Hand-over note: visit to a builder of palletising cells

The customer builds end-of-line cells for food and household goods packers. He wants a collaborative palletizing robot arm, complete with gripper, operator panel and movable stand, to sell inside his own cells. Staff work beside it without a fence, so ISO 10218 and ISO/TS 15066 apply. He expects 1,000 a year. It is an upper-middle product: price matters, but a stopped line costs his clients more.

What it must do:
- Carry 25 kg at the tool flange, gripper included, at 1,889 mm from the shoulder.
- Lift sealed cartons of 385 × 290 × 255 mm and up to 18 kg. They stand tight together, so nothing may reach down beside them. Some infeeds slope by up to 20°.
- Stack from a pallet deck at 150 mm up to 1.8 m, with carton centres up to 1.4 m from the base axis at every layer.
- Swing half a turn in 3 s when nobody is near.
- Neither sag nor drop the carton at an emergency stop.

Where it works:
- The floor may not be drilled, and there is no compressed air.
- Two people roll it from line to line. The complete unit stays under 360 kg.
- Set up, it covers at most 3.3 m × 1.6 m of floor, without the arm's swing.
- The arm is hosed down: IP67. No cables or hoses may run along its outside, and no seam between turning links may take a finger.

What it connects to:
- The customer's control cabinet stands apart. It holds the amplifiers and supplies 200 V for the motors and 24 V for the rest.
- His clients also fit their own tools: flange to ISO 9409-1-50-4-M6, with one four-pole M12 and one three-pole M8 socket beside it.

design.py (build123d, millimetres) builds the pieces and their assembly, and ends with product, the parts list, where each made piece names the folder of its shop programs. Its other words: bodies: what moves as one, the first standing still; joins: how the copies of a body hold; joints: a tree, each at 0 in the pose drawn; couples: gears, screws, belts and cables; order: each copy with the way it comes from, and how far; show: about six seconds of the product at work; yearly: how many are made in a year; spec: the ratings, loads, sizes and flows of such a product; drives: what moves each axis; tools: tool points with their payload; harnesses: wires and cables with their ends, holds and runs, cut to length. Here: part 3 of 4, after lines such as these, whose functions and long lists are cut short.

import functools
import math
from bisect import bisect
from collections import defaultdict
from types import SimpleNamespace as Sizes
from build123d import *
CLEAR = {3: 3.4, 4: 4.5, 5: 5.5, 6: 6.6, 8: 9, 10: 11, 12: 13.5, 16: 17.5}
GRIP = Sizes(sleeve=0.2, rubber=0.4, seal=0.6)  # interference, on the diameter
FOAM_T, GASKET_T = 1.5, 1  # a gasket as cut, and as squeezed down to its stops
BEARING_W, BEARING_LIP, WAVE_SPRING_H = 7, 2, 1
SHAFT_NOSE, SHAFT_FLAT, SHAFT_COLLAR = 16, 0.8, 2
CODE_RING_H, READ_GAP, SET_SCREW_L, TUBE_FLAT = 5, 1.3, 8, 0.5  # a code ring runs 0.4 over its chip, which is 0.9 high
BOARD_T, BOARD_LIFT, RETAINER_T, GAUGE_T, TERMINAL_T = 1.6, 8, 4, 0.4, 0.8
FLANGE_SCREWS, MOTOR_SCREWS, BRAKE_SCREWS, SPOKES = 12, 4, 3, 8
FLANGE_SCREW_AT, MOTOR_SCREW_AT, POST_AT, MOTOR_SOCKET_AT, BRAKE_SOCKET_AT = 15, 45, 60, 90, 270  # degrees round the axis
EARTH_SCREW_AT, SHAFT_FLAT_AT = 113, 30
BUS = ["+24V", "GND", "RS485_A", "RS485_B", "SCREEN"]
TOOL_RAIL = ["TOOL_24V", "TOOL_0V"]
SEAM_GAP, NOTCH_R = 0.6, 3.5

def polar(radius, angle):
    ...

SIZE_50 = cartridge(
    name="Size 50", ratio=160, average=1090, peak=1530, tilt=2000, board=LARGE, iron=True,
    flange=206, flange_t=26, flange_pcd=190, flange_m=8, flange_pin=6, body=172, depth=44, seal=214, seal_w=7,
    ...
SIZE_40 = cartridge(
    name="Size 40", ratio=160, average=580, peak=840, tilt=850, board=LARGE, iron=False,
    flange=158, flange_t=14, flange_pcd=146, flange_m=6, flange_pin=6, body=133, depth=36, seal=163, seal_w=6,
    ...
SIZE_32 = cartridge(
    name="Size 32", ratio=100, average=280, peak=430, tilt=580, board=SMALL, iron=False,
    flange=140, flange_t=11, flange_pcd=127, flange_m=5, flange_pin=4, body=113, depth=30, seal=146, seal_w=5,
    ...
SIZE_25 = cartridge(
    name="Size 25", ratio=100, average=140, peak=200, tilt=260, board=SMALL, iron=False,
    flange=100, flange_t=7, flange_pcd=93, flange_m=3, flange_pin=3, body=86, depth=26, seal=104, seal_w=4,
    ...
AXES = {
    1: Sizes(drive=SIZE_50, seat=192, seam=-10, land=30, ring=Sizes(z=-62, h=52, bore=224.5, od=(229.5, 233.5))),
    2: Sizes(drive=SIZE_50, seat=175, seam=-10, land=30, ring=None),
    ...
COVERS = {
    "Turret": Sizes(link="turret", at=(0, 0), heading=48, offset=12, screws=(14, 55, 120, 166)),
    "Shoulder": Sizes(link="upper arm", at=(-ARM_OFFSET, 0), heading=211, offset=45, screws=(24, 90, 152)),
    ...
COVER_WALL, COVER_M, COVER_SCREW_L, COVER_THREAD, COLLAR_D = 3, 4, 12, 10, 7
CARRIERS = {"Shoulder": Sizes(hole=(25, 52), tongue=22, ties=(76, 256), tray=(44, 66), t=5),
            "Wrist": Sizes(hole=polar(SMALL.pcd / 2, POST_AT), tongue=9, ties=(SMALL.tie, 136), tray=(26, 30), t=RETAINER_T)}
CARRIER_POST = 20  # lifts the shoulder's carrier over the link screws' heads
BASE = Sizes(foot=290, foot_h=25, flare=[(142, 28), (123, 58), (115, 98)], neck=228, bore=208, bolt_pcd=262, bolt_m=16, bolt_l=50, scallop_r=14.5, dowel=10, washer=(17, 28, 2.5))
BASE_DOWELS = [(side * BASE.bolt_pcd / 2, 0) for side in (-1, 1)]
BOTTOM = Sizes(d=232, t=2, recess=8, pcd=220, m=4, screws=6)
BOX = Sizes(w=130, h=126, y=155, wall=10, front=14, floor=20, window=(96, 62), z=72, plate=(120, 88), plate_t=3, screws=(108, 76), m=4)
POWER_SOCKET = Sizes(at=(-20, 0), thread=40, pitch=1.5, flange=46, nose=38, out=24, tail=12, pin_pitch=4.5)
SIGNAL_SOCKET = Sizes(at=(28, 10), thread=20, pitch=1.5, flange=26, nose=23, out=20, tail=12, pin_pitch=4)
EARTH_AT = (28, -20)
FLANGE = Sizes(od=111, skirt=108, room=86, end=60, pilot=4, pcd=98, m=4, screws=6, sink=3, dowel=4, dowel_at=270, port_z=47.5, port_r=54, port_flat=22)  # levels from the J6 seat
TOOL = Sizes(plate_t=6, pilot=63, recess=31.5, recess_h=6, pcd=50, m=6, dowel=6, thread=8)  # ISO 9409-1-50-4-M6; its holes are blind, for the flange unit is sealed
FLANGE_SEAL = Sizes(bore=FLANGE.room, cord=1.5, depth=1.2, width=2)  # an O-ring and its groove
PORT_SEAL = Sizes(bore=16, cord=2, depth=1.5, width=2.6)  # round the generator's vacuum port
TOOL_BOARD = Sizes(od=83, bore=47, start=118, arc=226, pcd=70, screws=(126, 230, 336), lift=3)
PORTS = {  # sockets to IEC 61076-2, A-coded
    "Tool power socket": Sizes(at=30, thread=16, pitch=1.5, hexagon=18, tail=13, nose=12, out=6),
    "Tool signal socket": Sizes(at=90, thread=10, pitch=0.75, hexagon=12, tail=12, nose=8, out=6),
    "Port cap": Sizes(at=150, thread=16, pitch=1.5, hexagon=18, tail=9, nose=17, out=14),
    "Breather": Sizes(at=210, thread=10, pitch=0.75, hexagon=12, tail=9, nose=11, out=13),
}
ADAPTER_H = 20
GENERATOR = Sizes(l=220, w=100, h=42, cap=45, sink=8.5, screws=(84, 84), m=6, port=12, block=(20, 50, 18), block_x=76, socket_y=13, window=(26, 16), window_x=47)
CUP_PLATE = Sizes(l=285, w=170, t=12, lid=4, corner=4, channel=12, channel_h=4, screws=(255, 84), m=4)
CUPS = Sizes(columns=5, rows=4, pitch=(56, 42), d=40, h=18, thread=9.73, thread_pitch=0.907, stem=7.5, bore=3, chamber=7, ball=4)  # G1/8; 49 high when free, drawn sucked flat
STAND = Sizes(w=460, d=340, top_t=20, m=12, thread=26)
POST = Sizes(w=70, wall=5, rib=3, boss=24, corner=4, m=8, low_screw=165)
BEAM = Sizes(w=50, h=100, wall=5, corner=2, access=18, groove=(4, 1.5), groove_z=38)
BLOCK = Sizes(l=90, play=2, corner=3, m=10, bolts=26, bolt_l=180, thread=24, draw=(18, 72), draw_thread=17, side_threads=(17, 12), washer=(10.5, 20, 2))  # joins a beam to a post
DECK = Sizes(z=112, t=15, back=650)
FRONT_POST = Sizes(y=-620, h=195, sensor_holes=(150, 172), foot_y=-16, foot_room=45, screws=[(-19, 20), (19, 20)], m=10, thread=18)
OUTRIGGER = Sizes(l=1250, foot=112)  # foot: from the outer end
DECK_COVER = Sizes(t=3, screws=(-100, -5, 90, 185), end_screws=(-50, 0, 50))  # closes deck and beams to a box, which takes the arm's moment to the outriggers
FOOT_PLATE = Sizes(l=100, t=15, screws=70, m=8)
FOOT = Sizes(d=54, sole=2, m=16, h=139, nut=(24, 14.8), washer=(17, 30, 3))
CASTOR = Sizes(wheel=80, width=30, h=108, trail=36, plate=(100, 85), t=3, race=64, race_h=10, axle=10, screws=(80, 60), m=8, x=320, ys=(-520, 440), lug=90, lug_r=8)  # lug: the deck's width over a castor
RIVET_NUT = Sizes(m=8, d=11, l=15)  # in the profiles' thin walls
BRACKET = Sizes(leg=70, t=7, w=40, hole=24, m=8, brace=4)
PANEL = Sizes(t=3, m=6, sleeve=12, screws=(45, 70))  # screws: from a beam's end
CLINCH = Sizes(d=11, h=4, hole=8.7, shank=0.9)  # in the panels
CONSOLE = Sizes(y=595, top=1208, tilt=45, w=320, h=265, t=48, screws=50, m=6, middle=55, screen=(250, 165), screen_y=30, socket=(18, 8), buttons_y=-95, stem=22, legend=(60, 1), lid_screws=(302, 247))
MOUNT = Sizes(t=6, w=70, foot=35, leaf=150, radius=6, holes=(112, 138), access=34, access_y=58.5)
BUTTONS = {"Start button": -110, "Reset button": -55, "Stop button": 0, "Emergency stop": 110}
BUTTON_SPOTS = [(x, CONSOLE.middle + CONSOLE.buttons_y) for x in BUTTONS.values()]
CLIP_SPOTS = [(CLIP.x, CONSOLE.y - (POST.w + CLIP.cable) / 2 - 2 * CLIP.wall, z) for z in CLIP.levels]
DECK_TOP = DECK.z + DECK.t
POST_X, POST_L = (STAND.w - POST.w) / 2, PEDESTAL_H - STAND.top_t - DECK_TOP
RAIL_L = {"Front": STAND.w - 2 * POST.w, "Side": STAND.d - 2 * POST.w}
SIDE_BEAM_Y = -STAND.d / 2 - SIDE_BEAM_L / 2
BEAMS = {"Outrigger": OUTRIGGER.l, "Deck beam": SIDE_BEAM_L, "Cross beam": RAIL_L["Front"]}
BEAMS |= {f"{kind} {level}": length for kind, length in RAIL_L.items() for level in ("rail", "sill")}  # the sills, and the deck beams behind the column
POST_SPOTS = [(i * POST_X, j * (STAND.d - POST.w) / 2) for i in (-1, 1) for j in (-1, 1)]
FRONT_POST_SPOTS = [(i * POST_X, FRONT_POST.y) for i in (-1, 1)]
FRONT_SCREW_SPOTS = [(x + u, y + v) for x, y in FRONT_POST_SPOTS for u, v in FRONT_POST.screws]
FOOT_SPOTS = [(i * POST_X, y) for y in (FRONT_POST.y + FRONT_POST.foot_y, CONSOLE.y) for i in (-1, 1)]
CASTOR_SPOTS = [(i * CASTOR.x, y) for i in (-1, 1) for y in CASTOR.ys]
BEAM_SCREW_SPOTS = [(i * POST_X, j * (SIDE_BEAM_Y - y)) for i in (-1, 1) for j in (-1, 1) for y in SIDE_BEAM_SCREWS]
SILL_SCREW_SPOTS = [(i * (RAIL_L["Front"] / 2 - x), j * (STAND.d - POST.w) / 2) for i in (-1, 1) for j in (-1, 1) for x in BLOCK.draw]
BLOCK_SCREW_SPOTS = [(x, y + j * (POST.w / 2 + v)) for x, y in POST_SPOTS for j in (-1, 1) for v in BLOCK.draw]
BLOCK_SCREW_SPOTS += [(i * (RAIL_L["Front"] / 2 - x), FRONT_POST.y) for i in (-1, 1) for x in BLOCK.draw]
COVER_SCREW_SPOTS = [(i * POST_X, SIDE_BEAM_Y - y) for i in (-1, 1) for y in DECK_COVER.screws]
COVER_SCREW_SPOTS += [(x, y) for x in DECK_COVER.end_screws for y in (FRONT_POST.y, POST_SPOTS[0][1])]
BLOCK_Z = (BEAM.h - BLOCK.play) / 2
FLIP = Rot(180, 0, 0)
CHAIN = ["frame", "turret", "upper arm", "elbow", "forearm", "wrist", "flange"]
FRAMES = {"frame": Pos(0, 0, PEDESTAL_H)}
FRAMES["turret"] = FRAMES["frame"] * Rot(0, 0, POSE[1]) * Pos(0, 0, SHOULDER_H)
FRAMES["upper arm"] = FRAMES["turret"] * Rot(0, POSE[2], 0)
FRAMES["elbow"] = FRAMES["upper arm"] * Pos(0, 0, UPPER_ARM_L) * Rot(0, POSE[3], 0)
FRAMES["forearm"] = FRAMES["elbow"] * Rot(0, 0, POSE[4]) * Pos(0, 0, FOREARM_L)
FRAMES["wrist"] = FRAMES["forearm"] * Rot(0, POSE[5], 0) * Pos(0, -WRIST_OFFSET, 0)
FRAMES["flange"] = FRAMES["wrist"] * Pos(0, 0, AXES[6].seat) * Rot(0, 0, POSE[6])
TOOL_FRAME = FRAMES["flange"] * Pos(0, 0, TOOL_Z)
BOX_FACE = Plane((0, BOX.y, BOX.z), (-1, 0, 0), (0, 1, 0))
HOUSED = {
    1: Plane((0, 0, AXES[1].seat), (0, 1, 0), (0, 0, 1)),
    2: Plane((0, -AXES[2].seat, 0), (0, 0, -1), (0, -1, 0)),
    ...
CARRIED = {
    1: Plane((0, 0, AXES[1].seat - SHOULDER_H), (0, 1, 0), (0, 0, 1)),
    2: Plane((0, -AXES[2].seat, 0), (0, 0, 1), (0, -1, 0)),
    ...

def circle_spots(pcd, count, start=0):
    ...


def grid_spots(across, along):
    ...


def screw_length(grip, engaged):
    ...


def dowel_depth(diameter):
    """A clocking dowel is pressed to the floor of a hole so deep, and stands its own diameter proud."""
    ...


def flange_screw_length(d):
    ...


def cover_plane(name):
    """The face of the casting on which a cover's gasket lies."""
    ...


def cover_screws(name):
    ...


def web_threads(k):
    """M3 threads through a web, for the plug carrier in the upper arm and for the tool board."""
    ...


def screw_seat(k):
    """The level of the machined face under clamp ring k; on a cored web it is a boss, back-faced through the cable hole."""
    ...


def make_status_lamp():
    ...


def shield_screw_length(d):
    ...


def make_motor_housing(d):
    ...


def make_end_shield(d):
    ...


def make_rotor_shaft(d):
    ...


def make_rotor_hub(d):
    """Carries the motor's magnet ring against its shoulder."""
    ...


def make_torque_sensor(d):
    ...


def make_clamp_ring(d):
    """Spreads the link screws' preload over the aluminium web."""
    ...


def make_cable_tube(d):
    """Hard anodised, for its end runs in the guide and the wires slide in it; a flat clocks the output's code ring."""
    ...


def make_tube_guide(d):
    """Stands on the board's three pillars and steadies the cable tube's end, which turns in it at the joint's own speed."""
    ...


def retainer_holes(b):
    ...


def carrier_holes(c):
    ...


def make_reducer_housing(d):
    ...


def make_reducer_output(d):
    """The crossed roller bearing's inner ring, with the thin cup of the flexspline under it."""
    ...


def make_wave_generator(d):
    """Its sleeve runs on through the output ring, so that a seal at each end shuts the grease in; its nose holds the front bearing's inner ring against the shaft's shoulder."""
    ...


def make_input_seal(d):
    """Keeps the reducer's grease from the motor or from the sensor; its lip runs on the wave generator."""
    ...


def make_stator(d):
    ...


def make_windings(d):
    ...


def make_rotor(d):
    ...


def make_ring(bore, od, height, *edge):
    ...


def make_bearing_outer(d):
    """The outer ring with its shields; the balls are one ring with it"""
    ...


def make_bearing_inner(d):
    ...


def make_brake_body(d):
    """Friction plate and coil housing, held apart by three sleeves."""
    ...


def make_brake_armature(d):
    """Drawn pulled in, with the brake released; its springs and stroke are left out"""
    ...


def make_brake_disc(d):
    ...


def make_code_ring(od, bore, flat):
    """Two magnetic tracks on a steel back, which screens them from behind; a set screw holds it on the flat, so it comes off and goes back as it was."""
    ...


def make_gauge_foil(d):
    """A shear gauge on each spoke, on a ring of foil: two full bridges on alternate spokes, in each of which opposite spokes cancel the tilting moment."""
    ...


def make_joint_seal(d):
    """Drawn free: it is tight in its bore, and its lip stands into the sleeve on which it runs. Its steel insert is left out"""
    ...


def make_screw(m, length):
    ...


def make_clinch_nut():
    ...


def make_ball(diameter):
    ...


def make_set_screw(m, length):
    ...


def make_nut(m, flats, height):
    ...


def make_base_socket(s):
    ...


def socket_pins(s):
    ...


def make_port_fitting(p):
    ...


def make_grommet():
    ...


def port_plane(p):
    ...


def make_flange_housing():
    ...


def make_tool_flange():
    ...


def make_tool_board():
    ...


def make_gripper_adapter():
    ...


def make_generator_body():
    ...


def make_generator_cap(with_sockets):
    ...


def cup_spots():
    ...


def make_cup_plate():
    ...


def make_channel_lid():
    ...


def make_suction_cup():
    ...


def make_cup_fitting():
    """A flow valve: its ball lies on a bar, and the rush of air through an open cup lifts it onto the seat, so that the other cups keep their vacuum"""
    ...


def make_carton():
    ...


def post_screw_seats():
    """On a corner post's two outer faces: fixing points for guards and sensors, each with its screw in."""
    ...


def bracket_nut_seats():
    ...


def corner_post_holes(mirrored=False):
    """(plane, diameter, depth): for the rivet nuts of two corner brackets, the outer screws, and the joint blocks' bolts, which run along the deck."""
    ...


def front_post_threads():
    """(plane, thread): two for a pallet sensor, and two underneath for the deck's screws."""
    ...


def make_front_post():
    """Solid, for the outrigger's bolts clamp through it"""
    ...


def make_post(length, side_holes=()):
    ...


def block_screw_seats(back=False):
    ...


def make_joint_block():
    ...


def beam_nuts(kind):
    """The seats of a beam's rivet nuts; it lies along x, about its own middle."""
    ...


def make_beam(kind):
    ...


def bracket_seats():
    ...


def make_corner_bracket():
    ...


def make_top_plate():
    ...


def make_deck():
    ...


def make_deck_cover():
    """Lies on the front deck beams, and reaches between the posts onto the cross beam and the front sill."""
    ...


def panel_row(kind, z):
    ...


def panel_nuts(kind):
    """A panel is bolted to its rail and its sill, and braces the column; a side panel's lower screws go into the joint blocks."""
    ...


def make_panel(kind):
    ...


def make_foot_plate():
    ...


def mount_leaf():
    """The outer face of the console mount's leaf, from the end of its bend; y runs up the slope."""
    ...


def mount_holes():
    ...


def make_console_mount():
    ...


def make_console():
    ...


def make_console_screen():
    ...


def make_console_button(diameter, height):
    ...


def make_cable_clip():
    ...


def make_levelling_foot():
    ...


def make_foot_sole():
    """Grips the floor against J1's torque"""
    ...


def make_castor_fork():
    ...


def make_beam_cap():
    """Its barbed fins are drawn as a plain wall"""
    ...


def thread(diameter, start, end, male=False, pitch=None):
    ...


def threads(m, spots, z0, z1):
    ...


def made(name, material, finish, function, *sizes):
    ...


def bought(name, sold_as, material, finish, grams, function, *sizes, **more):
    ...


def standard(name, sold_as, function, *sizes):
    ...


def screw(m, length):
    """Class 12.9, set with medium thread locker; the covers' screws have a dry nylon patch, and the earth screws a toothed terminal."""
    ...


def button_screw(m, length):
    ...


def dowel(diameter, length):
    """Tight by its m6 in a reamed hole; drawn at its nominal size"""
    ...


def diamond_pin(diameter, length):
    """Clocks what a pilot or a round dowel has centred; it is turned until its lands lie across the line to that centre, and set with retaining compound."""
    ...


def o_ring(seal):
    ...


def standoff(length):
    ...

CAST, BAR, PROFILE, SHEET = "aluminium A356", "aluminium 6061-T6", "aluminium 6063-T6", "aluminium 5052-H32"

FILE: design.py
# Reducers, slim brakes, code rings, joint seals and their sleeves are built to the robot maker's order, in their suppliers' frame sizes; the largest motor is
# a stock frame with a longer stack, and the largest reducer has a wide crossed roller bearing (70 kN dynamic), for J1 carries the whole arm's tilting moment on it.
for d in (SIZE_50, SIZE_40, SIZE_32, SIZE_25):
    n, g = d.name, d.grams
    made(f"{n} motor housing", *(("cast iron", "blackened steel") if d.iron else (CAST, "aluminium")), make_motor_housing, d)  # light, where the shoulder lifts it
    made(f"{n} end shield", *(("steel C45", "blackened steel") if d.iron else (BAR, "aluminium")), make_end_shield, d)
    made(f"{n} rotor hub", *(("steel C45", "steel") if d.iron else (BAR, "aluminium")), make_rotor_hub, d)
    made(f"{n} rotor shaft", "steel C45", "blackened steel", make_rotor_shaft, d)
    made(f"{n} torque sensor", "alloy steel 42CrMo4", "blackened steel", make_torque_sensor, d)
    made(f"{n} cable tube", BAR, "aluminium", make_cable_tube, d)
    made(f"{n} tube guide", "acetal (POM)", "white plastic", make_tube_guide, d)
    made(f"{n} clamp ring", "steel C45", "blackened steel", make_clamp_ring, d)
    unit = f"strain wave reducer, high-torque hollow unit {n[-2:]} with crossed roller bearing, {d.ratio} to 1, {d.average} N m on average, tilting moment {d.tilt} N m"
    bought(f"{n} reducer housing", unit, "alloy steel", "grey steel", g.housing, make_reducer_housing, d,
           threads=threads(d.motor_m, circle_spots(d.front_pcd, MOTOR_SCREWS, MOTOR_SCREW_AT), d.front, d.front + 10))
    bought(f"{n} flexspline", unit, "bearing steel", "bright steel", g.output, make_reducer_output, d,
           threads=threads(d.out_m, circle_spots(d.out_pcd, d.out_n, 180 / d.out_n), d.out_z, d.out_z - 2 * d.out_m))
    bought(f"{n} wave generator", unit, "alloy steel", "bright steel", g.generator, make_wave_generator, d)
    bought(f"{n} input seal", f"thin lip seal {d.stub + 8} x {d.stub + 14} x 4, FKM", "rubber FKM", "black rubber", round(d.stub / 14, 1), make_input_seal, d)
    unit = f"frameless torque motor {d.stator} x {d.stack}, bore {d.magnet_bore}, {d.motor_nm} N m, 200 V {d.amps} A, with a thermistor in its winding"
    bought(f"{n} stator", unit, "laminated silicon steel", "steel", g.stack, make_stator, d)
    bought(f"{n} windings", unit, "copper, potted", "copper", g.windings, make_windings, d)
    bought(f"{n} rotor", unit, "steel ring with neodymium magnets", "nickel", g.rotor, make_rotor, d)
    unit = f"ball bearing {d.bearing_name}-2Z, {d.journal} x {d.bearing} x {BEARING_W}"
    bought(f"Bearing {d.bearing_name} outer ring", unit, "bearing steel", "ground steel", round(0.5 * d.journal), make_bearing_outer, d)
    bought(f"Bearing {d.bearing_name} inner ring", unit, "bearing steel", "ground steel", round(0.3 * d.journal), make_bearing_inner, d)
    bought(f"{n} wave spring", f"wave washer for a {d.bearing} mm bearing, free height 3", "spring steel", "blackened steel", round(d.bearing / 50, 1), make_ring, d.bearing - 4, d.bearing - 1, WAVE_SPRING_H)  # drawn flat
    unit = f"spring-applied brake {d.brake_nm} N m, 24 V {d.brake_amps} A, hollow, {d.brake} x {d.brake_l}"
    bought(f"{n} brake body", unit, "mild steel S235", "zinc steel", g.brake, make_brake_body, d, threads=threads(3, circle_spots(d.board.pcd, 3, POST_AT), d.brake_back, d.brake_back + 7.5))
    bought(f"{n} brake armature", unit, "mild steel S235", "grey steel", round(g.brake / 7), make_brake_armature, d)
    bought(f"{n} brake disc", unit, "steel hub with linings", "blackened steel", round(g.brake / 10), make_brake_disc, d)
    for which, bore, flat in (("motor", d.stub, SHAFT_FLAT), ("output", d.ring_seat, TUBE_FLAT)):
        b = d.board
        bought(f"{n} {which} code ring", f"magnetic nonius ring {b.ring}, bore {bore}, {b.poles} and {b.poles - 1} pole pairs, absolute", "steel", "blackened steel", round((b.ring ** 2 - bore ** 2) / 35),
               make_code_ring, b.ring, bore, flat, threads=[thread(3, (b.ring / 2, 0, CODE_RING_H / 2), (bore / 2 - flat, 0, CODE_RING_H / 2))])
    bought(f"{n} gauge bridge", f"two strain gauge full bridges 350 ohm on a {2 * d.spoke_r:g} mm foil ring", "polyimide", "#c8801e plastic", 1, make_gauge_foil, d)
    unit = f"rotary seal {d.flange} x {d.seal} x {d.seal_w}, rubber covered, NBR"
    bought(f"{n} joint seal", unit, "rubber NBR", "black rubber", round(d.flange * d.seal_w ** 2 / 600), make_joint_seal, d)
    bought(f"{n} wear sleeve", f"wear sleeve {d.spigot:g} x {d.flange} x {d.sleeve_h}, hardened and plunge ground", "stainless steel 420", "ground steel", round(d.flange * d.sleeve_h / 82),
           make_ring, d.spigot - GRIP.sleeve, d.flange, d.sleeve_h)

bought("Status lamp", "flexible LED strip 24 V 1 W, green, in a clear self-adhesive sleeve", "silicone rubber", "#40e0a0 plastic", 3, make_status_lamp)
for name, sold_as, s in (("Power socket", "M40, 37 pins, 400 V 13 A", POWER_SOCKET), ("Signal socket", "M23, 7 pins, 60 V 5 A", SIGNAL_SOCKET)):
    unit = f"circular panel connector {sold_as}, IP67 with its gasket"
    bought(name, unit, "zinc die casting", "nickel", 2 * s.thread, make_base_socket, s, threads=[thread(s.thread, (0, 0, 0), (0, 0, -s.tail), True, s.pitch)])
    bought(f"{name} nut", f"panel nut M{s.thread} x {s.pitch}", "brass", "nickel", s.thread / 2, make_nut, s.thread, s.flange, 5, threads=[thread(s.thread, (0, 0, 0), (0, 0, 5), pitch=s.pitch)])
made("Flange housing", BAR, "black paint", make_flange_housing)
made("Tool flange", "steel C45", "blackened steel", make_tool_flange)
made("Tool board", "FR4", "green plastic", make_tool_board)
for (name, p), sold_as in zip(PORTS.items(), ("screw-in M12 receptacle, 4 poles, 60 V 4 A, M16 x 1.5 body", "screw-in M8 receptacle, 3 poles, 60 V 3 A, M10 x 0.75 body",
                                              "blanking cap M16 x 1.5", "pressure equalising vent M10 x 0.75")):
    bought(name, f"{sold_as}, IP67 with its O-ring", "brass, nickel plated", "nickel", p.hexagon, make_port_fitting, p, threads=[thread(p.thread, (0, 0, 0), (0, 0, -p.tail), True, p.pitch)])
bought("Wire grommet", f"slit rubber cable grommet for a {SIZE_25.web_hole} mm hole", "rubber NBR", "black rubber", 4, make_grommet)
bought("Board spacer", "nylon spacer sleeve 3.2 x 6 x 3", "PA6", "white plastic", 0.1, make_ring, 3.2, 6, TOOL_BOARD.lift)

made("Gripper adapter", BAR, "aluminium", make_gripper_adapter)
made("Cup plate", BAR, "aluminium", make_cup_plate)
made("Channel lid", BAR, "aluminium", make_channel_lid)
unit = "electric vacuum generator 24 V 36 W, with release valve and vacuum switch"
bought("Vacuum generator", unit, "aluminium", "aluminium", 900, make_generator_body, threads=threads(GENERATOR.m, grid_spots(*GENERATOR.screws), GENERATOR.h, GENERATOR.h - 14))
bought("Generator valve end", unit, "PA6", "#4b4d58 plastic", 300, make_generator_cap, True)
bought("Generator silencer end", unit, "PA6", "#4b4d58 plastic", 250, make_generator_cap, False)
unit = "carton pad, 40 mm silicone bellows on a G1/8 nipple with thread sealant and a self-closing flow valve, 42 N"
bought("Suction cup", unit, "silicone rubber", "#0f8a64 plastic", 10, make_suction_cup)
bought("Cup fitting", unit, "brass", "nickel", 6, make_cup_fitting, threads=[thread(CUPS.thread, (0, 0, 0), (0, 0, -CUPS.stem), True, CUPS.thread_pitch)])
bought("Cup valve ball", unit, "acetal (POM)", "white plastic", 0.05, make_ball, CUPS.ball)
bought("Carton", "corrugated carton 385 x 290 x 255", "card", "#dcb478 paint", 450, make_carton, prop=True)

made("Deck", "mild steel S235", "zinc steel", make_deck)
made("Top plate", BAR, "aluminium", make_top_plate)
made("Corner post", PROFILE, "aluminium", make_post, POST_L, corner_post_holes())
made("Mirrored corner post", PROFILE, "aluminium", make_post, POST_L, corner_post_holes(True))
made("Console post", PROFILE, "aluminium", make_post, CONSOLE.top - DECK_TOP)
made("Front post", PROFILE, "aluminium", make_front_post)
made("Joint block", PROFILE, "aluminium", make_joint_block)
made("Deck cover", "stainless steel 304", "stainless steel", make_deck_cover)
for kind in BEAMS:
    made(kind, PROFILE, "aluminium", make_beam, kind)
for kind in RAIL_L:
    made(f"{kind} panel", "stainless steel 304", "stainless steel", make_panel, kind)
made("Corner bracket", PROFILE, "aluminium", make_corner_bracket)
made("Foot plate", "mild steel S235", "zinc steel", make_foot_plate)
made("Console mount", "mild steel S235", "zinc steel", make_console_mount)
unit = "operator panel 12 inch, 24 V 15 W, stainless case, with two-channel emergency stop and three buttons"
bought("Console", unit, "stainless steel 304", "stainless steel", 3200, make_console, threads=threads(CONSOLE.m, mount_holes(), 0, 10) + threads(CONSOLE.stem, BUTTON_SPOTS, CONSOLE.t, CONSOLE.t - 20))
bought("Console screen", unit, "glass", "#3f62b5 plastic", 200, make_console_screen)
bought("Emergency stop", unit, "PC", "#d01818 plastic", 30, make_console_button, 38, 24, threads=[thread(CONSOLE.stem, (0, 0, 0), (0, 0, -18), True)])
bought("Stop legend plate", unit, "PC", "#f0c020 plastic", 3, make_ring, 26.2, *CONSOLE.legend)
for name, colour in (("Start button", "#1e9e4a"), ("Reset button", "#2050b0"), ("Stop button", "#d01818")):
    bought(name, unit, "PC", f"{colour} plastic", 20, make_console_button, 28, 12, threads=[thread(CONSOLE.stem, (0, 0, 0), (0, 0, -18), True)])
unit = "adjuster bolt M16 x 125 on a 54 mm pad with a bonded non-slip sole, 600 kg"
bought("Levelling foot", unit, "steel", "zinc steel", 390, make_levelling_foot, threads=[thread(FOOT.m, (0, 0, 26), (0, 0, FOOT.h), True)])
bought("Foot sole", unit, "rubber NBR", "black rubber", 5, make_foot_sole)
unit = "plate castor for 120 kg, black nylon wheel 80 x 30, 108 high, holes 80 x 60"
bought("Castor fork", unit, "steel", "zinc steel", 550, make_castor_fork)
bought("Castor wheel", unit, "PA6", "black plastic", 100, make_ring, CASTOR.axle + 0.1, CASTOR.wheel, CASTOR.width, 2)
bought("Panel sleeve", "aluminium round spacer M6 x 45, plain, outside 12", "aluminium", "aluminium", 10, make_ring, CLEAR[PANEL.m], PANEL.sleeve, BEAM.w - BEAM.wall)
bought("Sill sleeve", "aluminium round spacer M6 x 7, plain, outside 12", "aluminium", "aluminium", 1.5, make_ring, CLEAR[PANEL.m], PANEL.sleeve, BEAM.wall + BLOCK.play)
bought("Rivet nut", "flush threaded insert M8 for a 5 mm wall, set blind", "steel", "zinc steel", 5, make_ring, RIVET_NUT.m, RIVET_NUT.d, RIVET_NUT.l,
       threads=[thread(RIVET_NUT.m, (0, 0, 0), (0, 0, RIVET_NUT.l))])  # drawn without its knurl and upset bulge
bought("Panel nut", "self-clinching nut M6 for stainless sheet up to HRB 92, hardened", "stainless steel 17-4PH, hardened", "stainless steel", 2.3, make_clinch_nut,
       threads=[thread(PANEL.m, (0, 0, CLINCH.h), (0, 0, -CLINCH.shank))])
bought("Cable clip", "self-adhesive clip for a 7.5 mm cable", "PA6", "light grey plastic", 1.4, make_cable_clip)
bought("Beam cap", "tube plug 100 x 50", "LDPE", "light grey plastic", 25, make_beam_cap)

# ---------------------------------------------------------------- fitting
PLACES, BODIES, JOINS, ORDER = defaultdict(list), defaultdict(list, frame=[]), [], []
BACK = (0, 0, -1)


def point(frame, *local):
    return [round(v, 3) for v in (frame * Pos(*local)).position]


def way(frame, *local):
    return [round(v, 6) for v in (frame * Pos(*local)).position - frame.position]


def copy(piece, body, place):
    PLACES[piece].append(place)
    BODIES[body].append(f"{piece}-{len(PLACES[piece])}")
    return BODIES[body][-1]


def put(steps, names, frame=Pos(), side=(0, 0, 1), travel=100):
    """A step of the order: these copies come from that side of the frame."""
    steps.append({"put": names, "from": way(frame, *side), "travel": travel} if steps else {"put": names})
    return names


def lead(step, frame, *moves):
    """The step's way in has several moves, given from its place outward."""
    del step["from"], step["travel"]
    step["path"] = [way(frame, *move) for move in moves]


def fit(steps, piece, body, place, side=(0, 0, 1), travel=100, join=None):
    [name] = put(steps, [copy(piece, body, place)], place, side, travel)
    if join:
        JOINS.append([name, *join])
    return name


def fit_all(steps, piece, body, frame, spots, z, side=(0, 0, 1), travel=100):
    """Like pieces at the spots of one face; from the back they stand upside down."""
    return put(steps, [copy(piece, body, frame * Pos(x, y, z) * (FLIP if side == BACK else Pos())) for x, y in spots], frame, side, travel)


def group(name, steps):
    ORDER.append({"group": name, "steps": steps})
    return [f"@{name}"]


def seats(k):
    """Cartridge k's frame on the link that houses it, and on the link that it turns."""
    return FRAMES[CHAIN[k - 1]] * HOUSED[k].location, FRAMES[CHAIN[k]] * CARRIED[k].location


def clocking_pin(steps, diameter, body, face, into):
    """The face's x points away from the pilot's centre."""
    return fit(steps, diamond_pin(diameter, dowel_depth(diameter) + diameter), body, face * Pos(0, 0, -dowel_depth(diameter)), join=(into, "glue"))


def build_cartridge(k):
    """Reducer, motor, brake, encoders, board and torque sensor, built on the bench."""
    d, c = AXES[k].drive, Sizes()
    n, b = d.name, d.board
    fixed, turned, spun = CHAIN[k - 1], CHAIN[k], f"J{k} rotor"
    here, there = seats(k)
    flats, posts = here * Rot(0, 0, SHAFT_FLAT_AT), circle_spots(b.pcd, 3, POST_AT)

    def code_ring(steps, which, body, place, flat_r):
        fit(steps, f"{n} {which} code ring", body, place, BACK)
        set_screw = standard("Set screw", f"ISO4026 M3x{SET_SCREW_L}", make_set_screw, 3, SET_SCREW_L)
        fit(steps, set_screw, body, place * Pos(flat_r + SET_SCREW_L, 0, CODE_RING_H / 2) * Rot(0, 90, 0), travel=30)  # 0.2 N m and threadlocker: the flat takes the torque

    def bearing(steps, z, side):
        rings = [copy(f"Bearing {d.bearing_name} {ring} ring", body, here * Pos(0, 0, z)) for ring, body in (("outer", fixed), ("inner", spun))]
        JOINS.append([rings[1], shaft, "press"])
        return put(steps, rings, here, side)[0]

    steps = []
    shaft = fit(steps, f"{n} rotor shaft", spun, flats)
    hub = fit(steps, f"{n} rotor hub", spun, here, BACK, join=(shaft, "glue"))
    c.rotor = fit(steps, f"{n} rotor", spun, here, BACK, join=(hub, "glue"))
    locating = bearing(steps, d.floor, (0, 0, 1))
    bearing(steps, d.shield_face - BEARING_W, BACK)
    rotor = group(f"J{k} rotor", steps)

    steps = []
    sensor = fit(steps, f"{n} torque sensor", turned, there)
    c.gauges = fit(steps, f"{n} gauge bridge", turned, there * Pos(0, 0, d.rim_top), join=(sensor, "glue"))
    fit(steps, f"{n} cable tube", turned, here, travel=220, join=(sensor, "glue"))
    clocking_pin(steps, d.dowel, turned, there * Rot(0, 0, d.dowel_at) * Pos(d.link_pcd / 2, 0, d.hub_top), sensor)
    output = group(f"J{k} sensor", steps)

    steps = []
    c.output, c.generator = copy(f"{n} flexspline", turned, there), copy(f"{n} wave generator", spun, flats)
    reducer, *_ = put(steps, [copy(f"{n} reducer housing", fixed, here), c.output, c.generator])
    fit(steps, f"{n} input seal", fixed, here * Pos(0, 0, d.front + 4), BACK, join=(reducer, "press"))
    fit(steps, f"{n} input seal", turned, there * Pos(0, 0, d.out_z) * FLIP, BACK, join=(c.output, "press"))
    housing = fit(steps, f"{n} motor housing", fixed, here, BACK)
    fit_all(steps, screw(d.motor_m, screw_length(d.front - d.floor, 1.3 * d.motor_m)), fixed, here, circle_spots(d.front_pcd, MOTOR_SCREWS, MOTOR_SCREW_AT), d.floor, BACK)
    c.stator, c.windings = put(steps, [copy(f"{n} stator", fixed, here), copy(f"{n} windings", fixed, here)], here, BACK)
    JOINS.extend([[c.stator, housing, "glue"], [locating, housing, "glue"], [c.generator, shaft, "glue"]])  # retaining compound, which lets go when warmed
    put(steps, rotor, here, BACK)
    fit(steps, f"{n} wave spring", fixed, here * Pos(0, 0, d.shield_back + BEARING_LIP), BACK)
    fit(steps, f"{n} end shield", fixed, here, BACK)
    fit_all(steps, screw(d.motor_m, shield_screw_length(d)), fixed, here, circle_spots(d.rear_pcd, MOTOR_SCREWS, MOTOR_SCREW_AT), d.shield_back, BACK)
    [c.earth] = fit_all(steps, screw(d.earth_m, 6), fixed, here, [d.earth_spot], d.shield_back - TERMINAL_T, BACK)
    c.brake = copy(f"{n} brake body", fixed, here)
    put(steps, [c.brake, copy(f"{n} brake armature", fixed, here), copy(f"{n} brake disc", spun, flats)], here, BACK)
    fit_all(steps, screw(d.brake_m, screw_length(d.brake_l, 1.5 * d.brake_m)), fixed, here, circle_spots(d.brake_pcd, BRAKE_SCREWS), d.brake_back, BACK)
    code_ring(steps, "motor", spun, flats * Pos(0, 0, d.shaft_end), d.stub / 2 - SHAFT_FLAT)
    fit_all(steps, standoff(BOARD_LIFT), fixed, here, posts, d.brake_back, BACK)
    c.board = fit(steps, f"{b.name} joint board", fixed, here * Pos(0, 0, d.board_z) * FLIP)
    fit_all(steps, standoff(b.post), fixed, here, posts, d.board_z - BOARD_T, BACK)
    put(steps, output, there, travel=220)
    fit_all(steps, screw(d.out_m, screw_length(d.rim_t, 1.1 * d.out_m)), turned, there, circle_spots(d.out_pcd, d.out_n, 180 / d.out_n), d.rim_top)
    code_ring(steps, "output", turned, here * Pos(0, 0, d.out_ring_end), d.ring_seat / 2 - TUBE_FLAT)
    fit(steps, f"{n} tube guide", fixed, here * Pos(0, 0, d.retainer_z), BACK)  # centres itself on the tube before its screws are tightened
    fit_all(steps, screw(3, 8), fixed, here, [(-b.pcd / 2, 0)], d.retainer_z, BACK)
    if k != 5:  # there the wrist's plug carrier takes the bridge's place
        c.bridge = fit(steps, f"{b.name} tie bridge", fixed, here * Pos(0, 0, d.retainer_z) * FLIP)
        fit_all(steps, screw(3, 12), fixed, here, retainer_holes(b), d.retainer_z - RETAINER_T, BACK)
    c.group = group(f"J{k} cartridge", steps)
    return c


def build_joint(steps, k, housing, link):
    """The cartridge goes into its link motor first, onto a diamond pin; the next link goes over it and is bolted from inside."""
    a, d = AXES[k], AXES[k].drive
    fixed, turned, seal, sleeve = CHAIN[k - 1], CHAIN[k], f"{d.name} joint seal", f"{d.name} wear sleeve"
    here, there = seats(k)
    aside = []
    carried = fit(aside, link, turned, FRAMES[turned])
    if a.seam < 0:
        fit(steps, sleeve, fixed, here * Pos(0, 0, a.seam), join=(housing, "press"))
        fit(aside, seal, turned, there * Pos(0, 0, a.seam + 1), BACK, join=(carried, "press"))
    else:
        fit(aside, sleeve, turned, there * Pos(0, 0, a.seam + SEAM_GAP) * FLIP, join=(carried, "press"))
    clocking_pin(steps, d.flange_pin, fixed, here * Pos(d.flange_pcd / 2, 0), housing)
    put(steps, CARTRIDGES[k].group, here, travel=280)
    fit_all(steps, screw(d.flange_m, flange_screw_length(d)), fixed, here, circle_spots(d.flange_pcd, FLANGE_SCREWS, FLANGE_SCREW_AT), d.flange_t)
    if a.seam > 0:
        fit(steps, seal, fixed, here * Pos(0, 0, a.seam - 1) * FLIP, BACK, join=(housing, "press"))
    if a.ring:
        fit(steps, f"J{k} ring", fixed, here * Pos(0, 0, a.ring.z), travel=140, join=(housing, "glue"))
    put(steps, group(f"{turned} with its half of the seal", aside), there)
    first, seat = len(steps), screw_seat(k)
    fit(steps, f"{d.name} clamp ring", turned, there * Pos(0, 0, seat), travel=250)
    length = screw_length(seat + d.clamp_t - d.hub_top, 1.3 * d.link_m)
    fit_all(steps, screw(d.link_m, length), turned, there, circle_spots(d.link_pcd, d.link_n, d.link_at), seat + d.clamp_t, travel=250)
    if k == 4:  # in through the cover's opening and down the forearm, on a long magnetic driver
        for step in steps[first:]:
            lead(step, there, (0, 0, 520), (120, 0, 65))
    return carried


def carrier_frame(name):
    """On the carrier's underside; x runs along its tongue."""
    return seats(2)[1] * Pos(0, 0, SIZE_50.web_back + CARRIER_POST) if name == "Shoulder" else seats(5)[0] * Pos(0, 0, SIZE_25.retainer_z) * FLIP

def build_carrier(steps, name, link, lift, screw_l):
    """It slides in through the cover's opening, tongue first, and is lowered onto its standoffs."""
    c, frame = CARRIERS[name], carrier_frame(name)
    fit(steps, f"{name} plug carrier", link, frame)
    lead(steps[-1], frame, (0, 0, lift), (-c.ties[-1] - 130, 0, 0))
    fit_all(steps, screw(3, screw_l), link, frame, carrier_holes(c), c.t, travel=200)


def build_connector_plate():
    steps, face = [], CONNECTOR_FRAME
    fit(steps, "Connector plate", "frame", face)
    for name, s in (("Power socket", POWER_SOCKET), ("Signal socket", SIGNAL_SOCKET)):
        fit(steps, name, "frame", face * Pos(*s.at, BOX.plate_t))
        fit_all(steps, f"{name} nut", "frame", face, [s.at], 0, BACK)
    fit(steps, "Sealing washer", "frame", face * Pos(*EARTH_AT, BOX.plate_t))
    fit(steps, standard("Earth stud", "ISO4762 M4x12", make_screw, 4, 12), "frame", face * Pos(*EARTH_AT, BOX.plate_t + 1))
    fit_all(steps, standard("Earth nut", "ISO4032 M4", make_nut, 4, 7, 3.2), "frame", face, [EARTH_AT], 0, BACK)
    return group("connector plate", steps)


def build_turret_cover(rim):
    steps = []
    shell = fit(steps, "Turret cover", "turret", rim)
    lens = fit(steps, "Status lens", "turret", rim, join=(shell, "glue"))
    fit(steps, "Status lamp", "turret", rim, BACK, 160, join=(lens, "glue"))
    return group("turret cover", steps)


def build_arm():
    steps, flange = [], FRAMES["flange"]
    link = fit(steps, "Base", "frame", FRAMES["frame"])
    for k in AXES:
        link = build_joint(steps, k, link, CHAIN[k].capitalize() if k < 6 else "Flange housing")
    fit_all(steps, standoff(CARRIER_POST), "upper arm", seats(2)[1], web_threads(2), SIZE_50.web_back, travel=200)
    build_carrier(steps, "Shoulder", "upper arm", 55, 10)
    build_carrier(steps, "Wrist", "forearm", 6, 12)
    clocking_pin(steps, FLANGE.dowel, "flange", flange * Rot(0, 0, FLANGE.dowel_at) * Pos(FLANGE.pcd / 2, 0, FLANGE.end), link)
    for name, port in PORTS.items():
        fit(steps, name, "flange", flange * port_plane(port).location)
    fit_all(steps, "Board spacer", "flange", flange, web_threads(6), SIZE_25.web_back)
    fit(steps, "Tool board", "flange", flange * Pos(0, 0, SIZE_25.web_back + TOOL_BOARD.lift))
    fit_all(steps, screw(3, 10), "flange", flange, web_threads(6), SIZE_25.web_back + TOOL_BOARD.lift + BOARD_T)

    fit(steps, "Connector gasket", "frame", CONNECTOR_FRAME * Pos(0, 0, -GASKET_T))  # the harnesses are laid after this step
    fit(steps, "Wire grommet", "flange", flange * Pos(0, 0, SIZE_25.hub_top), travel=30, join=(link, "press"))  # opened at its slit and shut round the wires
    fit_all(steps, "Gasket stop", "frame", CONNECTOR_FRAME, grid_spots(*BOX.screws), -GASKET_T)
    put(steps, build_connector_plate(), CONNECTOR_FRAME)
    fit_all(steps, screw(BOX.m, 12), "frame", CONNECTOR_FRAME, grid_spots(*BOX.screws), BOX.plate_t)
    recess, spots = FRAMES["frame"] * Pos(0, 0, BOTTOM.recess) * FLIP, circle_spots(BOTTOM.pcd, BOTTOM.screws)
    fit(steps, "Bottom gasket", "frame", recess)
    fit_all(steps, "Gasket stop", "frame", recess, spots, 0)
    fit(steps, "Bottom plate", "frame", recess * Pos(0, 0, GASKET_T))
    fit_all(steps, screw(BOTTOM.m, 10), "frame", recess, spots, GASKET_T + BOTTOM.t)
    fit(steps, o_ring(FLANGE_SEAL), "flange", flange * Pos(0, 0, FLANGE.end - FLANGE_SEAL.depth / 2))
    fit(steps, "Tool flange", "flange", flange)
    fit_all(steps, screw(FLANGE.m, 10), "flange", flange, circle_spots(FLANGE.pcd, FLANGE.screws), FLANGE.end + TOOL.plate_t - FLANGE.sink)
    for name, cover in COVERS.items():
        rim = FRAMES[cover.link] * cover_plane(name).offset(GASKET_T).location
        fit(steps, f"{name} gasket", cover.link, rim * Pos(0, 0, -GASKET_T), travel=150)
        if name == "Turret":
            put(steps, build_turret_cover(rim), rim, travel=150)
        else:
            fit(steps, f"{name} cover", cover.link, rim, travel=150)
        fit_all(steps, screw(COVER_M, COVER_SCREW_L), cover.link, rim, cover_screws(name), COVER_WALL, travel=150)
    return group("arm", steps)


def with_nuts(piece, place, nut, seats):
    """A piece with its rivet or clinch nuts set on the bench."""
    steps = []
    name = fit(steps, piece, "frame", place)
    for seat in seats:
        fit(steps, nut, "frame", place * seat, join=(name, "crimp"))
    return group(name.replace("-", " ").lower(), steps)


def with_rivet_nuts(piece, place):
    return with_nuts(piece, place, "Rivet nut", [seat.offset(-RIVET_NUT.l).location for seat in (beam_nuts(piece) if piece in BEAMS else bracket_nut_seats())])


def beam_end_screws(steps, end):
    """Two screws draw a beam's front against the joint block at this end."""
    put(steps, [copy(screw(PANEL.m, 20), "frame", end * seat.offset(BEAM.wall).location) for seat in block_screw_seats()], end, (0, -1, 0))


def block_frame(foot, side):
    return foot * Pos(side * POST.w / 2, 0, BLOCK_Z) * Rot(0, 90 - 90 * side, 0)


def bolt_blocks(steps, foot):
    """A post carries two joint blocks, which are bolted to each other through it."""
    for side in (-1, 1):
        fit(steps, "Joint block", "frame", block_frame(foot, side), (1, 0, 0))
    for side in (-1, 1):
        fit(steps, screw(BLOCK.m, BLOCK.bolt_l), "frame", block_frame(foot, side) * Pos(BLOCK.l, 0, BLOCK.bolts / 2) * Rot(0, 90, 0), travel=200)
    return group(f"post with blocks {len(PLACES['Joint block']) // 2}", steps)


def build_front_beam():
    steps = []
    put(steps, with_rivet_nuts("Cross beam", Pos(0, FRONT_POST.y, DECK_TOP + BEAM.h / 2)))
    for side, spot in zip((-1, 1), FRONT_POST_SPOTS):
        aside, foot = [], Pos(*spot, DECK_TOP)
        fit(aside, "Front post", "frame", foot)
        for seat, m in front_post_threads()[:2]:
            fit(aside, button_screw(m, 10), "frame", foot * seat.location)
        put(steps, bolt_blocks(aside, foot), side=(side, 0, 0), travel=150)
        beam_end_screws(steps, block_frame(foot, -side))
    return group("front beam", steps)


def wall_frame(kind, turn):
    """On the deck, midway between two corner posts; y points into the column."""
    return Pos(0, 0, DECK_TOP) * Rot(0, 0, turn) * Pos(0, (POST.w - (STAND.d if kind == "Front" else STAND.w)) / 2)


def build_side_frame(turn):
    """Two corner posts, their sill and two deck beams, joined to one girder from the front feet to the rear ones."""
    steps, wall = [], wall_frame("Side", turn)
    fit(steps, "Side sill", "frame", wall * Pos(0, 0, BEAM.h / 2))
    for side, piece in ((-1, "Mirrored corner post"), (1, "Corner post")):
        aside, foot = [], wall * Pos(side * (STAND.d - POST.w) / 2, 0)
        put(aside, with_rivet_nuts(piece, foot * Rot(0, 0, 45 + 45 * side)))
        put(steps, bolt_blocks(aside, foot), wall, (side, 0, 0), 150)
        put(steps, with_rivet_nuts("Deck beam", wall * Pos(-side * SIDE_BEAM_Y, 0, BEAM.h / 2) * Rot(0, 0, 90 - 90 * side)), wall, (side, 0, 0), 150)
        for face in (-1, 1):
            beam_end_screws(steps, block_frame(foot, face))
    return group(f"side frame {len(PLACES['Side sill'])}", steps)


def levelling_foot(steps, spot, z):
    aside = []
    name, sole = put(aside, [copy(piece, "frame", Pos(*spot, 0)) for piece in ("Levelling foot", "Foot sole")])
    JOINS.append([sole, name, "glue"])
    fit(aside, standard("Lock nut", f"ISO4032 M{FOOT.m}", make_nut, FOOT.m, *FOOT.nut), "frame", Pos(*spot, z - FOOT.washer[2] - FOOT.nut[1]))
    fit(aside, standard("Washer", f"ISO7089 M{FOOT.m}", make_ring, *FOOT.washer), "frame", Pos(*spot, z - FOOT.washer[2]))
    put(steps, group(name.replace("-", " ").lower(), aside), side=BACK)


def build_pedestal():
    steps, floor, deck = [], Pos(), Pos(0, 0, DECK_TOP)
    fit(steps, "Deck", "frame", Pos(0, 0, DECK.z))
    walls = [(kind, wall_frame(kind, turn)) for kind, turns in (("Side", (90, 270)), ("Front", (0, 180))) for turn in turns]
    for turn in (90, 270):
        put(steps, build_side_frame(turn))
    for _, wall in walls[2:]:
        put(steps, with_rivet_nuts("Front sill", wall * Pos(0, 0, BEAM.h / 2)), wall, (0, -1, 0))
    fit(steps, "Console post", "frame", deck * Pos(0, CONSOLE.y))
    fit_all(steps, screw(STAND.m, 35), "frame", floor, [*POST_SPOTS, (0, CONSOLE.y)], DECK.z, BACK)
    put(steps, build_front_beam())
    fit_all(steps, screw(FRONT_POST.m, 30), "frame", floor, FRONT_SCREW_SPOTS, DECK.z, BACK)
    fit_all(steps, screw(BLOCK.m, 35), "frame", floor, BLOCK_SCREW_SPOTS, DECK.z, BACK)
    fit_all(steps, screw(RIVET_NUT.m, 30), "frame", floor, BEAM_SCREW_SPOTS + SILL_SCREW_SPOTS, DECK.z, BACK)
    for spot in CASTOR_SPOTS:  # they hang clear of the floor at work; their swivels and wheels are drawn fixed
        fork = Pos(*spot, DECK.z)
        put(steps, [copy("Castor fork", "frame", fork), copy("Castor wheel", "frame", fork * Pos(CASTOR.trail, CASTOR.width / 2, CASTOR.wheel / 2 - CASTOR.h) * Rot(90, 0, 0))], side=BACK)
        fit_all(steps, screw(CASTOR.m, 16), "frame", fork, grid_spots(*CASTOR.screws), -CASTOR.t, BACK)
    for spot in FOOT_SPOTS:
        levelling_foot(steps, spot, DECK.z)
    for side in (1, -1):
        beam = deck * Pos(side * (STAND.w + OUTRIGGER.l) / 2, FRONT_POST.y, BEAM.h / 2) * Rot(0, 0, 90 - 90 * side)
        put(steps, with_rivet_nuts("Outrigger", beam), beam, (1, 0, 0), 150)
        beam_end_screws(steps, block_frame(deck * Pos(side * POST_X, FRONT_POST.y), side))
        spots = [(x - OUTRIGGER.l / 2, 0) for x in BLOCK.draw]
        fit_all(steps, standard("Outrigger washer", f"ISO7089 M{BLOCK.m}", make_ring, *BLOCK.washer), "frame", beam, spots, -BEAM.h / 2, BACK, 50)
        fit_all(steps, screw(BLOCK.m, 20), "frame", beam, spots, -BEAM.h / 2 - BLOCK.washer[2], BACK, 50)
        fit(steps, "Beam cap", "frame", beam * Pos(OUTRIGGER.l / 2, 0), (1, 0, 0), join=(f"Outrigger-{len(PLACES['Outrigger'])}", "press"))
        spot = (side * (STAND.w / 2 + OUTRIGGER.l - OUTRIGGER.foot), FRONT_POST.y)
        plate = deck * Pos(*spot, -FOOT_PLATE.t)
        fit(steps, "Foot plate", "frame", plate, BACK, 50)
        fit_all(steps, screw(FOOT_PLATE.m, 30), "frame", plate, circle_spots(FOOT_PLATE.screws, 2), 0, BACK, 50)
        levelling_foot(steps, spot, DECK_TOP - FOOT_PLATE.t)
    for kind, wall in walls:
        brackets = [wall * Rot(0, 0, turn) * Pos(-RAIL_L[kind] / 2, 0, POST_L - BEAM.h) * Rot(-90, 0, 0) for turn in (0, 180)]
        under_rail, on_post = (seat.location for seat in bracket_seats())
        for bracket in brackets:
            fit(steps, "Corner bracket", "frame", bracket, (0, -1, 0), 200)
            fit(steps, screw(BRACKET.m, 20), "frame", bracket * on_post)
            lead(steps[-1], bracket, (BRACKET.leg + 16, 0, 0), (0, -250, 0))
        put(steps, with_rivet_nuts(f"{kind} rail", wall * Pos(0, 0, POST_L - BEAM.h / 2)), travel=120)
        put(steps, [copy(screw(BRACKET.m, 20), "frame", bracket * under_rail) for bracket in brackets], side=BACK)
    for kind, wall in walls:
        sheet = wall * Pos(0, BEAM.w / 2 + PANEL.t) * Rot(90, 0, 0)
        fit_all(steps, "Panel sleeve", "frame", sheet, panel_nuts(kind), PANEL.t + BEAM.w - BEAM.wall, BACK, 60)
        if kind == "Side":
            fit_all(steps, "Sill sleeve", "frame", sheet, panel_row(kind, BLOCK_Z), PANEL.t + BEAM.wall + BLOCK.play, BACK, 60)
        put(steps, with_nuts(f"{kind} panel", sheet, "Panel nut", [Pos(*spot) * FLIP for spot in panel_nuts(kind)]), travel=POST_L + 20)
        fit_all(steps, screw(PANEL.m, 60), "frame", sheet, panel_nuts(kind), PANEL.t + BEAM.w)
        if kind == "Side":
            fit_all(steps, screw(PANEL.m, 20), "frame", sheet, panel_row(kind, BLOCK_Z), 0, BACK, 30)
    fit(steps, "Deck cover", "frame", deck * Pos(0, 0, BEAM.h))
    lead(steps[-1], floor, (0, 0, 120), (0, -200, 0))
    fit_all(steps, button_screw(RIVET_NUT.m, 16), "frame", deck, COVER_SCREW_SPOTS, BEAM.h + DECK_COVER.t)
    lead(steps[-1], floor, (0, 0, 150), (0, -200, 0))
    for post in PLACES["Corner post"] + PLACES["Mirrored corner post"]:
        for seat in post_screw_seats():
            fit(steps, button_screw(POST.m, 10), "frame", post * seat.location)
    top = fit(steps, "Top plate", "frame", FRAMES["frame"])
    for spot, kind, held in zip(BASE_DOWELS, (dowel, diamond_pin), ("press", "glue")):
        fit(steps, kind(BASE.dowel, 24), "frame", FRAMES["frame"] * Pos(*spot, BASE.dowel - 24), join=(top, held))
    fit_all(steps, screw(STAND.m, 30), "frame", FRAMES["frame"], POST_SPOTS, -STAND.m)
    fit(steps, "Console mount", "frame", MOUNT_FRAME)
    fit(steps, screw(STAND.m, 25), "frame", MOUNT_FRAME * Pos(0, 0, MOUNT.t), travel=150)
    front = CONSOLE_FRAME * Pos(0, CONSOLE.middle, CONSOLE.t)
    buttons = [copy(name, "frame", front * Pos(x, CONSOLE.buttons_y)) for name, x in {**BUTTONS, "Stop legend plate": BUTTONS["Emergency stop"]}.items()]
    case, screen, *_ = put(steps, [copy("Console", "frame", CONSOLE_FRAME), copy("Console screen", "frame", front * Pos(0, CONSOLE.screen_y)), *buttons], CONSOLE_FRAME)
    JOINS.append([screen, case, "glue"])
    fit_all(steps, screw(CONSOLE.m, 12), "frame", CONSOLE_FRAME, mount_holes(), -MOUNT.t, BACK, 30)
    for spot in CLIP_SPOTS:
        fit(steps, "Cable clip", "frame", Pos(*spot), (0, -1, 0), join=("Console post-1", "glue"))
    return group("pedestal", steps)


def build_cup_plate():
    steps, plate = [], LID_FRAME * Pos(0, 0, CUP_PLATE.lid)
    body = fit(steps, "Cup plate", "flange", plate)
    fit(steps, "Channel lid", "flange", LID_FRAME, BACK, join=(body, "glue"))
    fit_all(steps, screw(CUP_PLATE.m, 16), "flange", plate, grid_spots(*CUP_PLATE.screws), CUP_PLATE.t)
    put(steps, [copy(piece, "flange", plate * Pos(x, y, CUP_PLATE.t)) for x, y in cup_spots() for piece in ("Cup fitting", "Cup valve ball", "Suction cup")], plate)
    return group("cup plate", steps)


def build_cell():
    steps = []
    put(steps, build_pedestal())
    put(steps, build_arm())
    for x, y in circle_spots(BASE.bolt_pcd, 4, 45):
        for piece, z in (("Base washer", BASE.foot_h), (screw(BASE.bolt_m, BASE.bolt_l), BASE.foot_h + BASE.washer[2])):
            fit(steps, piece, "frame", FRAMES["frame"] * Pos(x, y, z))
            lead(steps[-1], Pos(), (0, 0, BASE.bolt_l + 3), (3 * x, 3 * y, 0))
    fit(steps, diamond_pin(TOOL.dowel, TOOL.thread + TOOL.dowel), "flange", TOOL_FRAME * Pos(TOOL.pcd / 2, 0, -TOOL.thread), join=("Tool flange-1", "glue"))
    fit(steps, "Gripper adapter", "flange", TOOL_FRAME)
    put(steps, [copy("Vacuum generator", "flange", GENERATOR_FRAME), copy("Generator valve end", "flange", GENERATOR_FRAME),
                copy("Generator silencer end", "flange", GENERATOR_FRAME * Rot(0, 0, 180))], GENERATOR_FRAME)
    fit_all(steps, screw(TOOL.m, 60), "flange", GENERATOR_FRAME, circle_spots(TOOL.pcd, 4, 45), GENERATOR.h - GENERATOR.sink)
    fit(steps, o_ring(PORT_SEAL), "flange", LID_FRAME * Pos(0, 0, -PORT_SEAL.depth / 2))
    put(steps, build_cup_plate(), LID_FRAME)
    fit_all(steps, screw(GENERATOR.m, 25), "flange", LID_FRAME, grid_spots(*GENERATOR.screws), CUP_PLATE.lid + CUP_PLATE.t)
    fit(steps, "Carton", "flange", LID_FRAME * Pos(0, 0, CUP_PLATE.lid + CUP_PLATE.t + CUPS.h))
    ORDER.extend(steps)


CONNECTOR_FRAME = FRAMES["frame"] * BOX_FACE.offset(GASKET_T).location
GENERATOR_FRAME = TOOL_FRAME * Pos(0, 0, ADAPTER_H)
LID_FRAME = GENERATOR_FRAME * Pos(0, 0, GENERATOR.h)
MOUNT_FRAME = Pos(0, CONSOLE.y, CONSOLE.top)
CONSOLE_FRAME = MOUNT_FRAME * mount_leaf().location
CARTRIDGES = {k: build_cartridge(k) for k in AXES}
build_cell()


# ---------------------------------------------------------------- wiring
# The controller stands in a cabinet of its own and feeds the two sockets at the base; it holds the mains breaker and a fuse for each rail:
#   200 V three-phase from its six servo amplifiers, 8, 8, 5, 2.8, 1.5 and 1.5 A without end and 12, 12, 10, 8, 4 and 4 A at the peak: U, V and W to each
#   motor's plug, and an earth wire to a screw of its own in each end shield, which earths that motor and, through the reducer's bare seat, its link;
#   24 V from its six brake outputs, 3.4 A in all, 2 A fuses: a pair to each brake, which closes by its springs without current;
#   24 V 0.3 A, 1 A fuse, and a screened RS-485 pair, from board to board: each reads its joint's two encoders, the motor's thermistor and both bridges of
#   the torque sensor before it; every screen has a pin, and reaches earth in the controller through the signal socket;
#   24 V 1.5 A, 2 A fuse, with a return of its own, through the tool board to the gripper; the board works its valves and reads its vacuum switch
#   through optocouplers, so the two rails never meet; this one stays on at a stop, so the carton stays held.
# The console's emergency stop opens both channels of the controller's stop circuit, which ramps the axes down and then cuts the amplifiers and the brake supply.
# Every wire in the arm is insulated for 600 V, and each solder joint is sleeved. Through the joints the fine-stranded wires lie loose and greased, so each twists by itself.
ARM_WIRE = "flex PTFE 600 V"
BUNDLE = {1: 11.6, 2: 9.6, 3: 8.4, 4: 7, 5: 5.6, 6: 4.6}  # across, at each joint's tie
GAUGE_BUNDLE = 3.6
BUS_COLOURS, GAUGE_COLOURS = ("red", "black", "white", "blue", "clear"), ("red", "green", "black", "white", "clear")
SENSOR_COLOURS = {1: "brown", 2: "white", 3: "blue", 4: "black"}  # IEC 60947-5-2
# Three harnesses, each with its joints and the carriers at which it starts and ends. Each is finished on the bench and threaded outward, plug by plug.
LOOMS = {"Base": ((1, 2), None, "Shoulder"), "Arm": ((3, 4), "Shoulder", "Wrist"), "Wrist": ((5, 6), "Wrist", None)}
PAIRS = {  # the plug pairs over each carrier, with their places across it
    "Shoulder": {"arm motors": ("Mini-Fit 2x4", -24), "low voltage": ("Micro-Fit 2x8", 1), "wrist motors": ("Micro-Fit 2x4", 23)},
    "Wrist": {"low voltage": ("DF11 2x6", -9), "wrist motors": ("Micro-Fit 2x4", 9)}}
# Free lengths for each joint: through its hollow shaft; to its motor, earth screw, brake, bus in and bus out; of its gauges' cable and its thermistor's lead.
FREE = {1: (385, 130, 175, 105, 85, 120, 155, 95), 2: (400, 130, 175, 105, 85, 115, 875, 95), 3: (400, 110, 150, 95, 80, 115, 160, 75),
        4: (625, 85, 118, 65, 55, 92, 435, 65), 5: (205, 75, 105, 65, 55, 90, 65, 60), 6: (195, 75, 105, 65, 55, 95, 80, 60)}
CUT = Sizes(power=75, signal=85, earth=80, base=55, pairs={"Shoulder": 88, "Wrist": 53}, upper_arm=690, gauges={2: 150, 4: 140}, lamp=240, tool_board=(50, 50), ports=(85, 65),
            gripper=(170, 330), console=(315, 645, 410))
SIGNAL_LOOP = [(150, 70, 22), (170, 35, 25)]  # the gripper's thin lead, as (radius, angle, level) on the flange unit


def wire_end(on, by, frame, at, out, **more):
    return {"on": on, "by": by, "at": point(frame, *at), "out": way(frame, *out), **more}


def tie_level(k):
    return AXES[k].drive.retainer_z - RETAINER_T - BUNDLE[k] / 2


def carrier_tie(name, which, bundle, under=False):
    c, frame = CARRIERS[name], carrier_frame(name)
    return {"tie": f"{name} plug carrier-1", "at": point(frame, c.ties[which], 0, -bundle / 2 if under else c.t + bundle / 2), "along": way(frame, 1, 0, 0)}


def link_way(k):
    """Where the fitter leads the harness in the link that joint k carries, as (y, z) in the link's middle plane."""
    spots = {1: [(12, -92), (20, -66)], 2: [], 3: [(-42, -14), (-46, 30)], 4: [(-2, -420), (6, -200), (4, -70)], 5: [(42, -2)], 6: []}[k]
    return [point(FRAMES[CHAIN[k]], 0, y, z) for y, z in spots]


def feeds():
    """What runs from the base's sockets to one load: (joint, plug of a pair, net, socket's pin, load's pin, size and colour, amps)."""
    for k, axis in AXES.items():
        d, first, plug = axis.drive, 6 * k - 4, "arm motors" if k < 5 else "wrist motors"
        for n, (phase, colour) in enumerate((("U", "red"), ("V", "white"), ("W", "black"))):
            yield k, plug, f"{phase}{k}", f"power.{first + n}", f"motor{k}.{n + 1}", f"{d.wire} {colour}", d.amps
        yield k, plug, "PE", f"power.{first + 3}", f"earth{k}.1", f"{d.wire} green-yellow", 0
        for n, (pole, colour) in enumerate((("+", "orange"), ("-", "grey"))):
            yield k, "low voltage", f"BRAKE{k}{pole}", f"power.{first + 4 + n}", f"brake{k}.{n + 1}", f"AWG24 {colour}", d.brake_amps
    for n, (net, colour) in enumerate(zip(TOOL_RAIL, ("brown", "violet")), 1):
        yield len(AXES), "low voltage", net, f"signal.{len(BUS) + n}", f"tool.{n}", f"AWG24 {colour}", 1.5


def pair_pin(feed, beyond):
    """A feed's pin in the plug that carries all that goes on beyond that joint; the bus has the low-voltage plug's first pins."""
    return [other for other in feeds() if other[0] > beyond and other[1] == feed[1]].index(feed) + 1 + len(BUS) * (feed[1] == "low voltage")


def wire_base(h):
    for name, s in (("power", POWER_SOCKET), ("signal", SIGNAL_SOCKET)):
        back = CONNECTOR_FRAME * Pos(*s.at, BOX.plate_t - s.tail)
        h.ends[name] = wire_end(f"{name.capitalize()} socket-1", "solder", back, (0, 0, 0), BACK, pins={str(n): point(back, x, y, 0) for n, (x, y) in enumerate(socket_pins(s), 1)})
    h.ends["earth"] = wire_end("Earth stud-1", "ring M4", CONNECTOR_FRAME, (*EARTH_AT, 0), (-1, 0, 0), row=way(CONNECTOR_FRAME, *BACK))
    h.holds["base"] = {"at": point(FRAMES["frame"], 0, 88, 42), "along": way(FRAMES["frame"], 0, *polar(1, 215))}
    h.runs += [["power", CUT.power, "base"], ["signal", CUT.signal, "base"], ["earth", CUT.earth, "base"], ["base", CUT.base, "tie1"]]
    h.wires.append(["PE", "power.1", "earth.1", f"AWG16 green-yellow {ARM_WIRE}"])
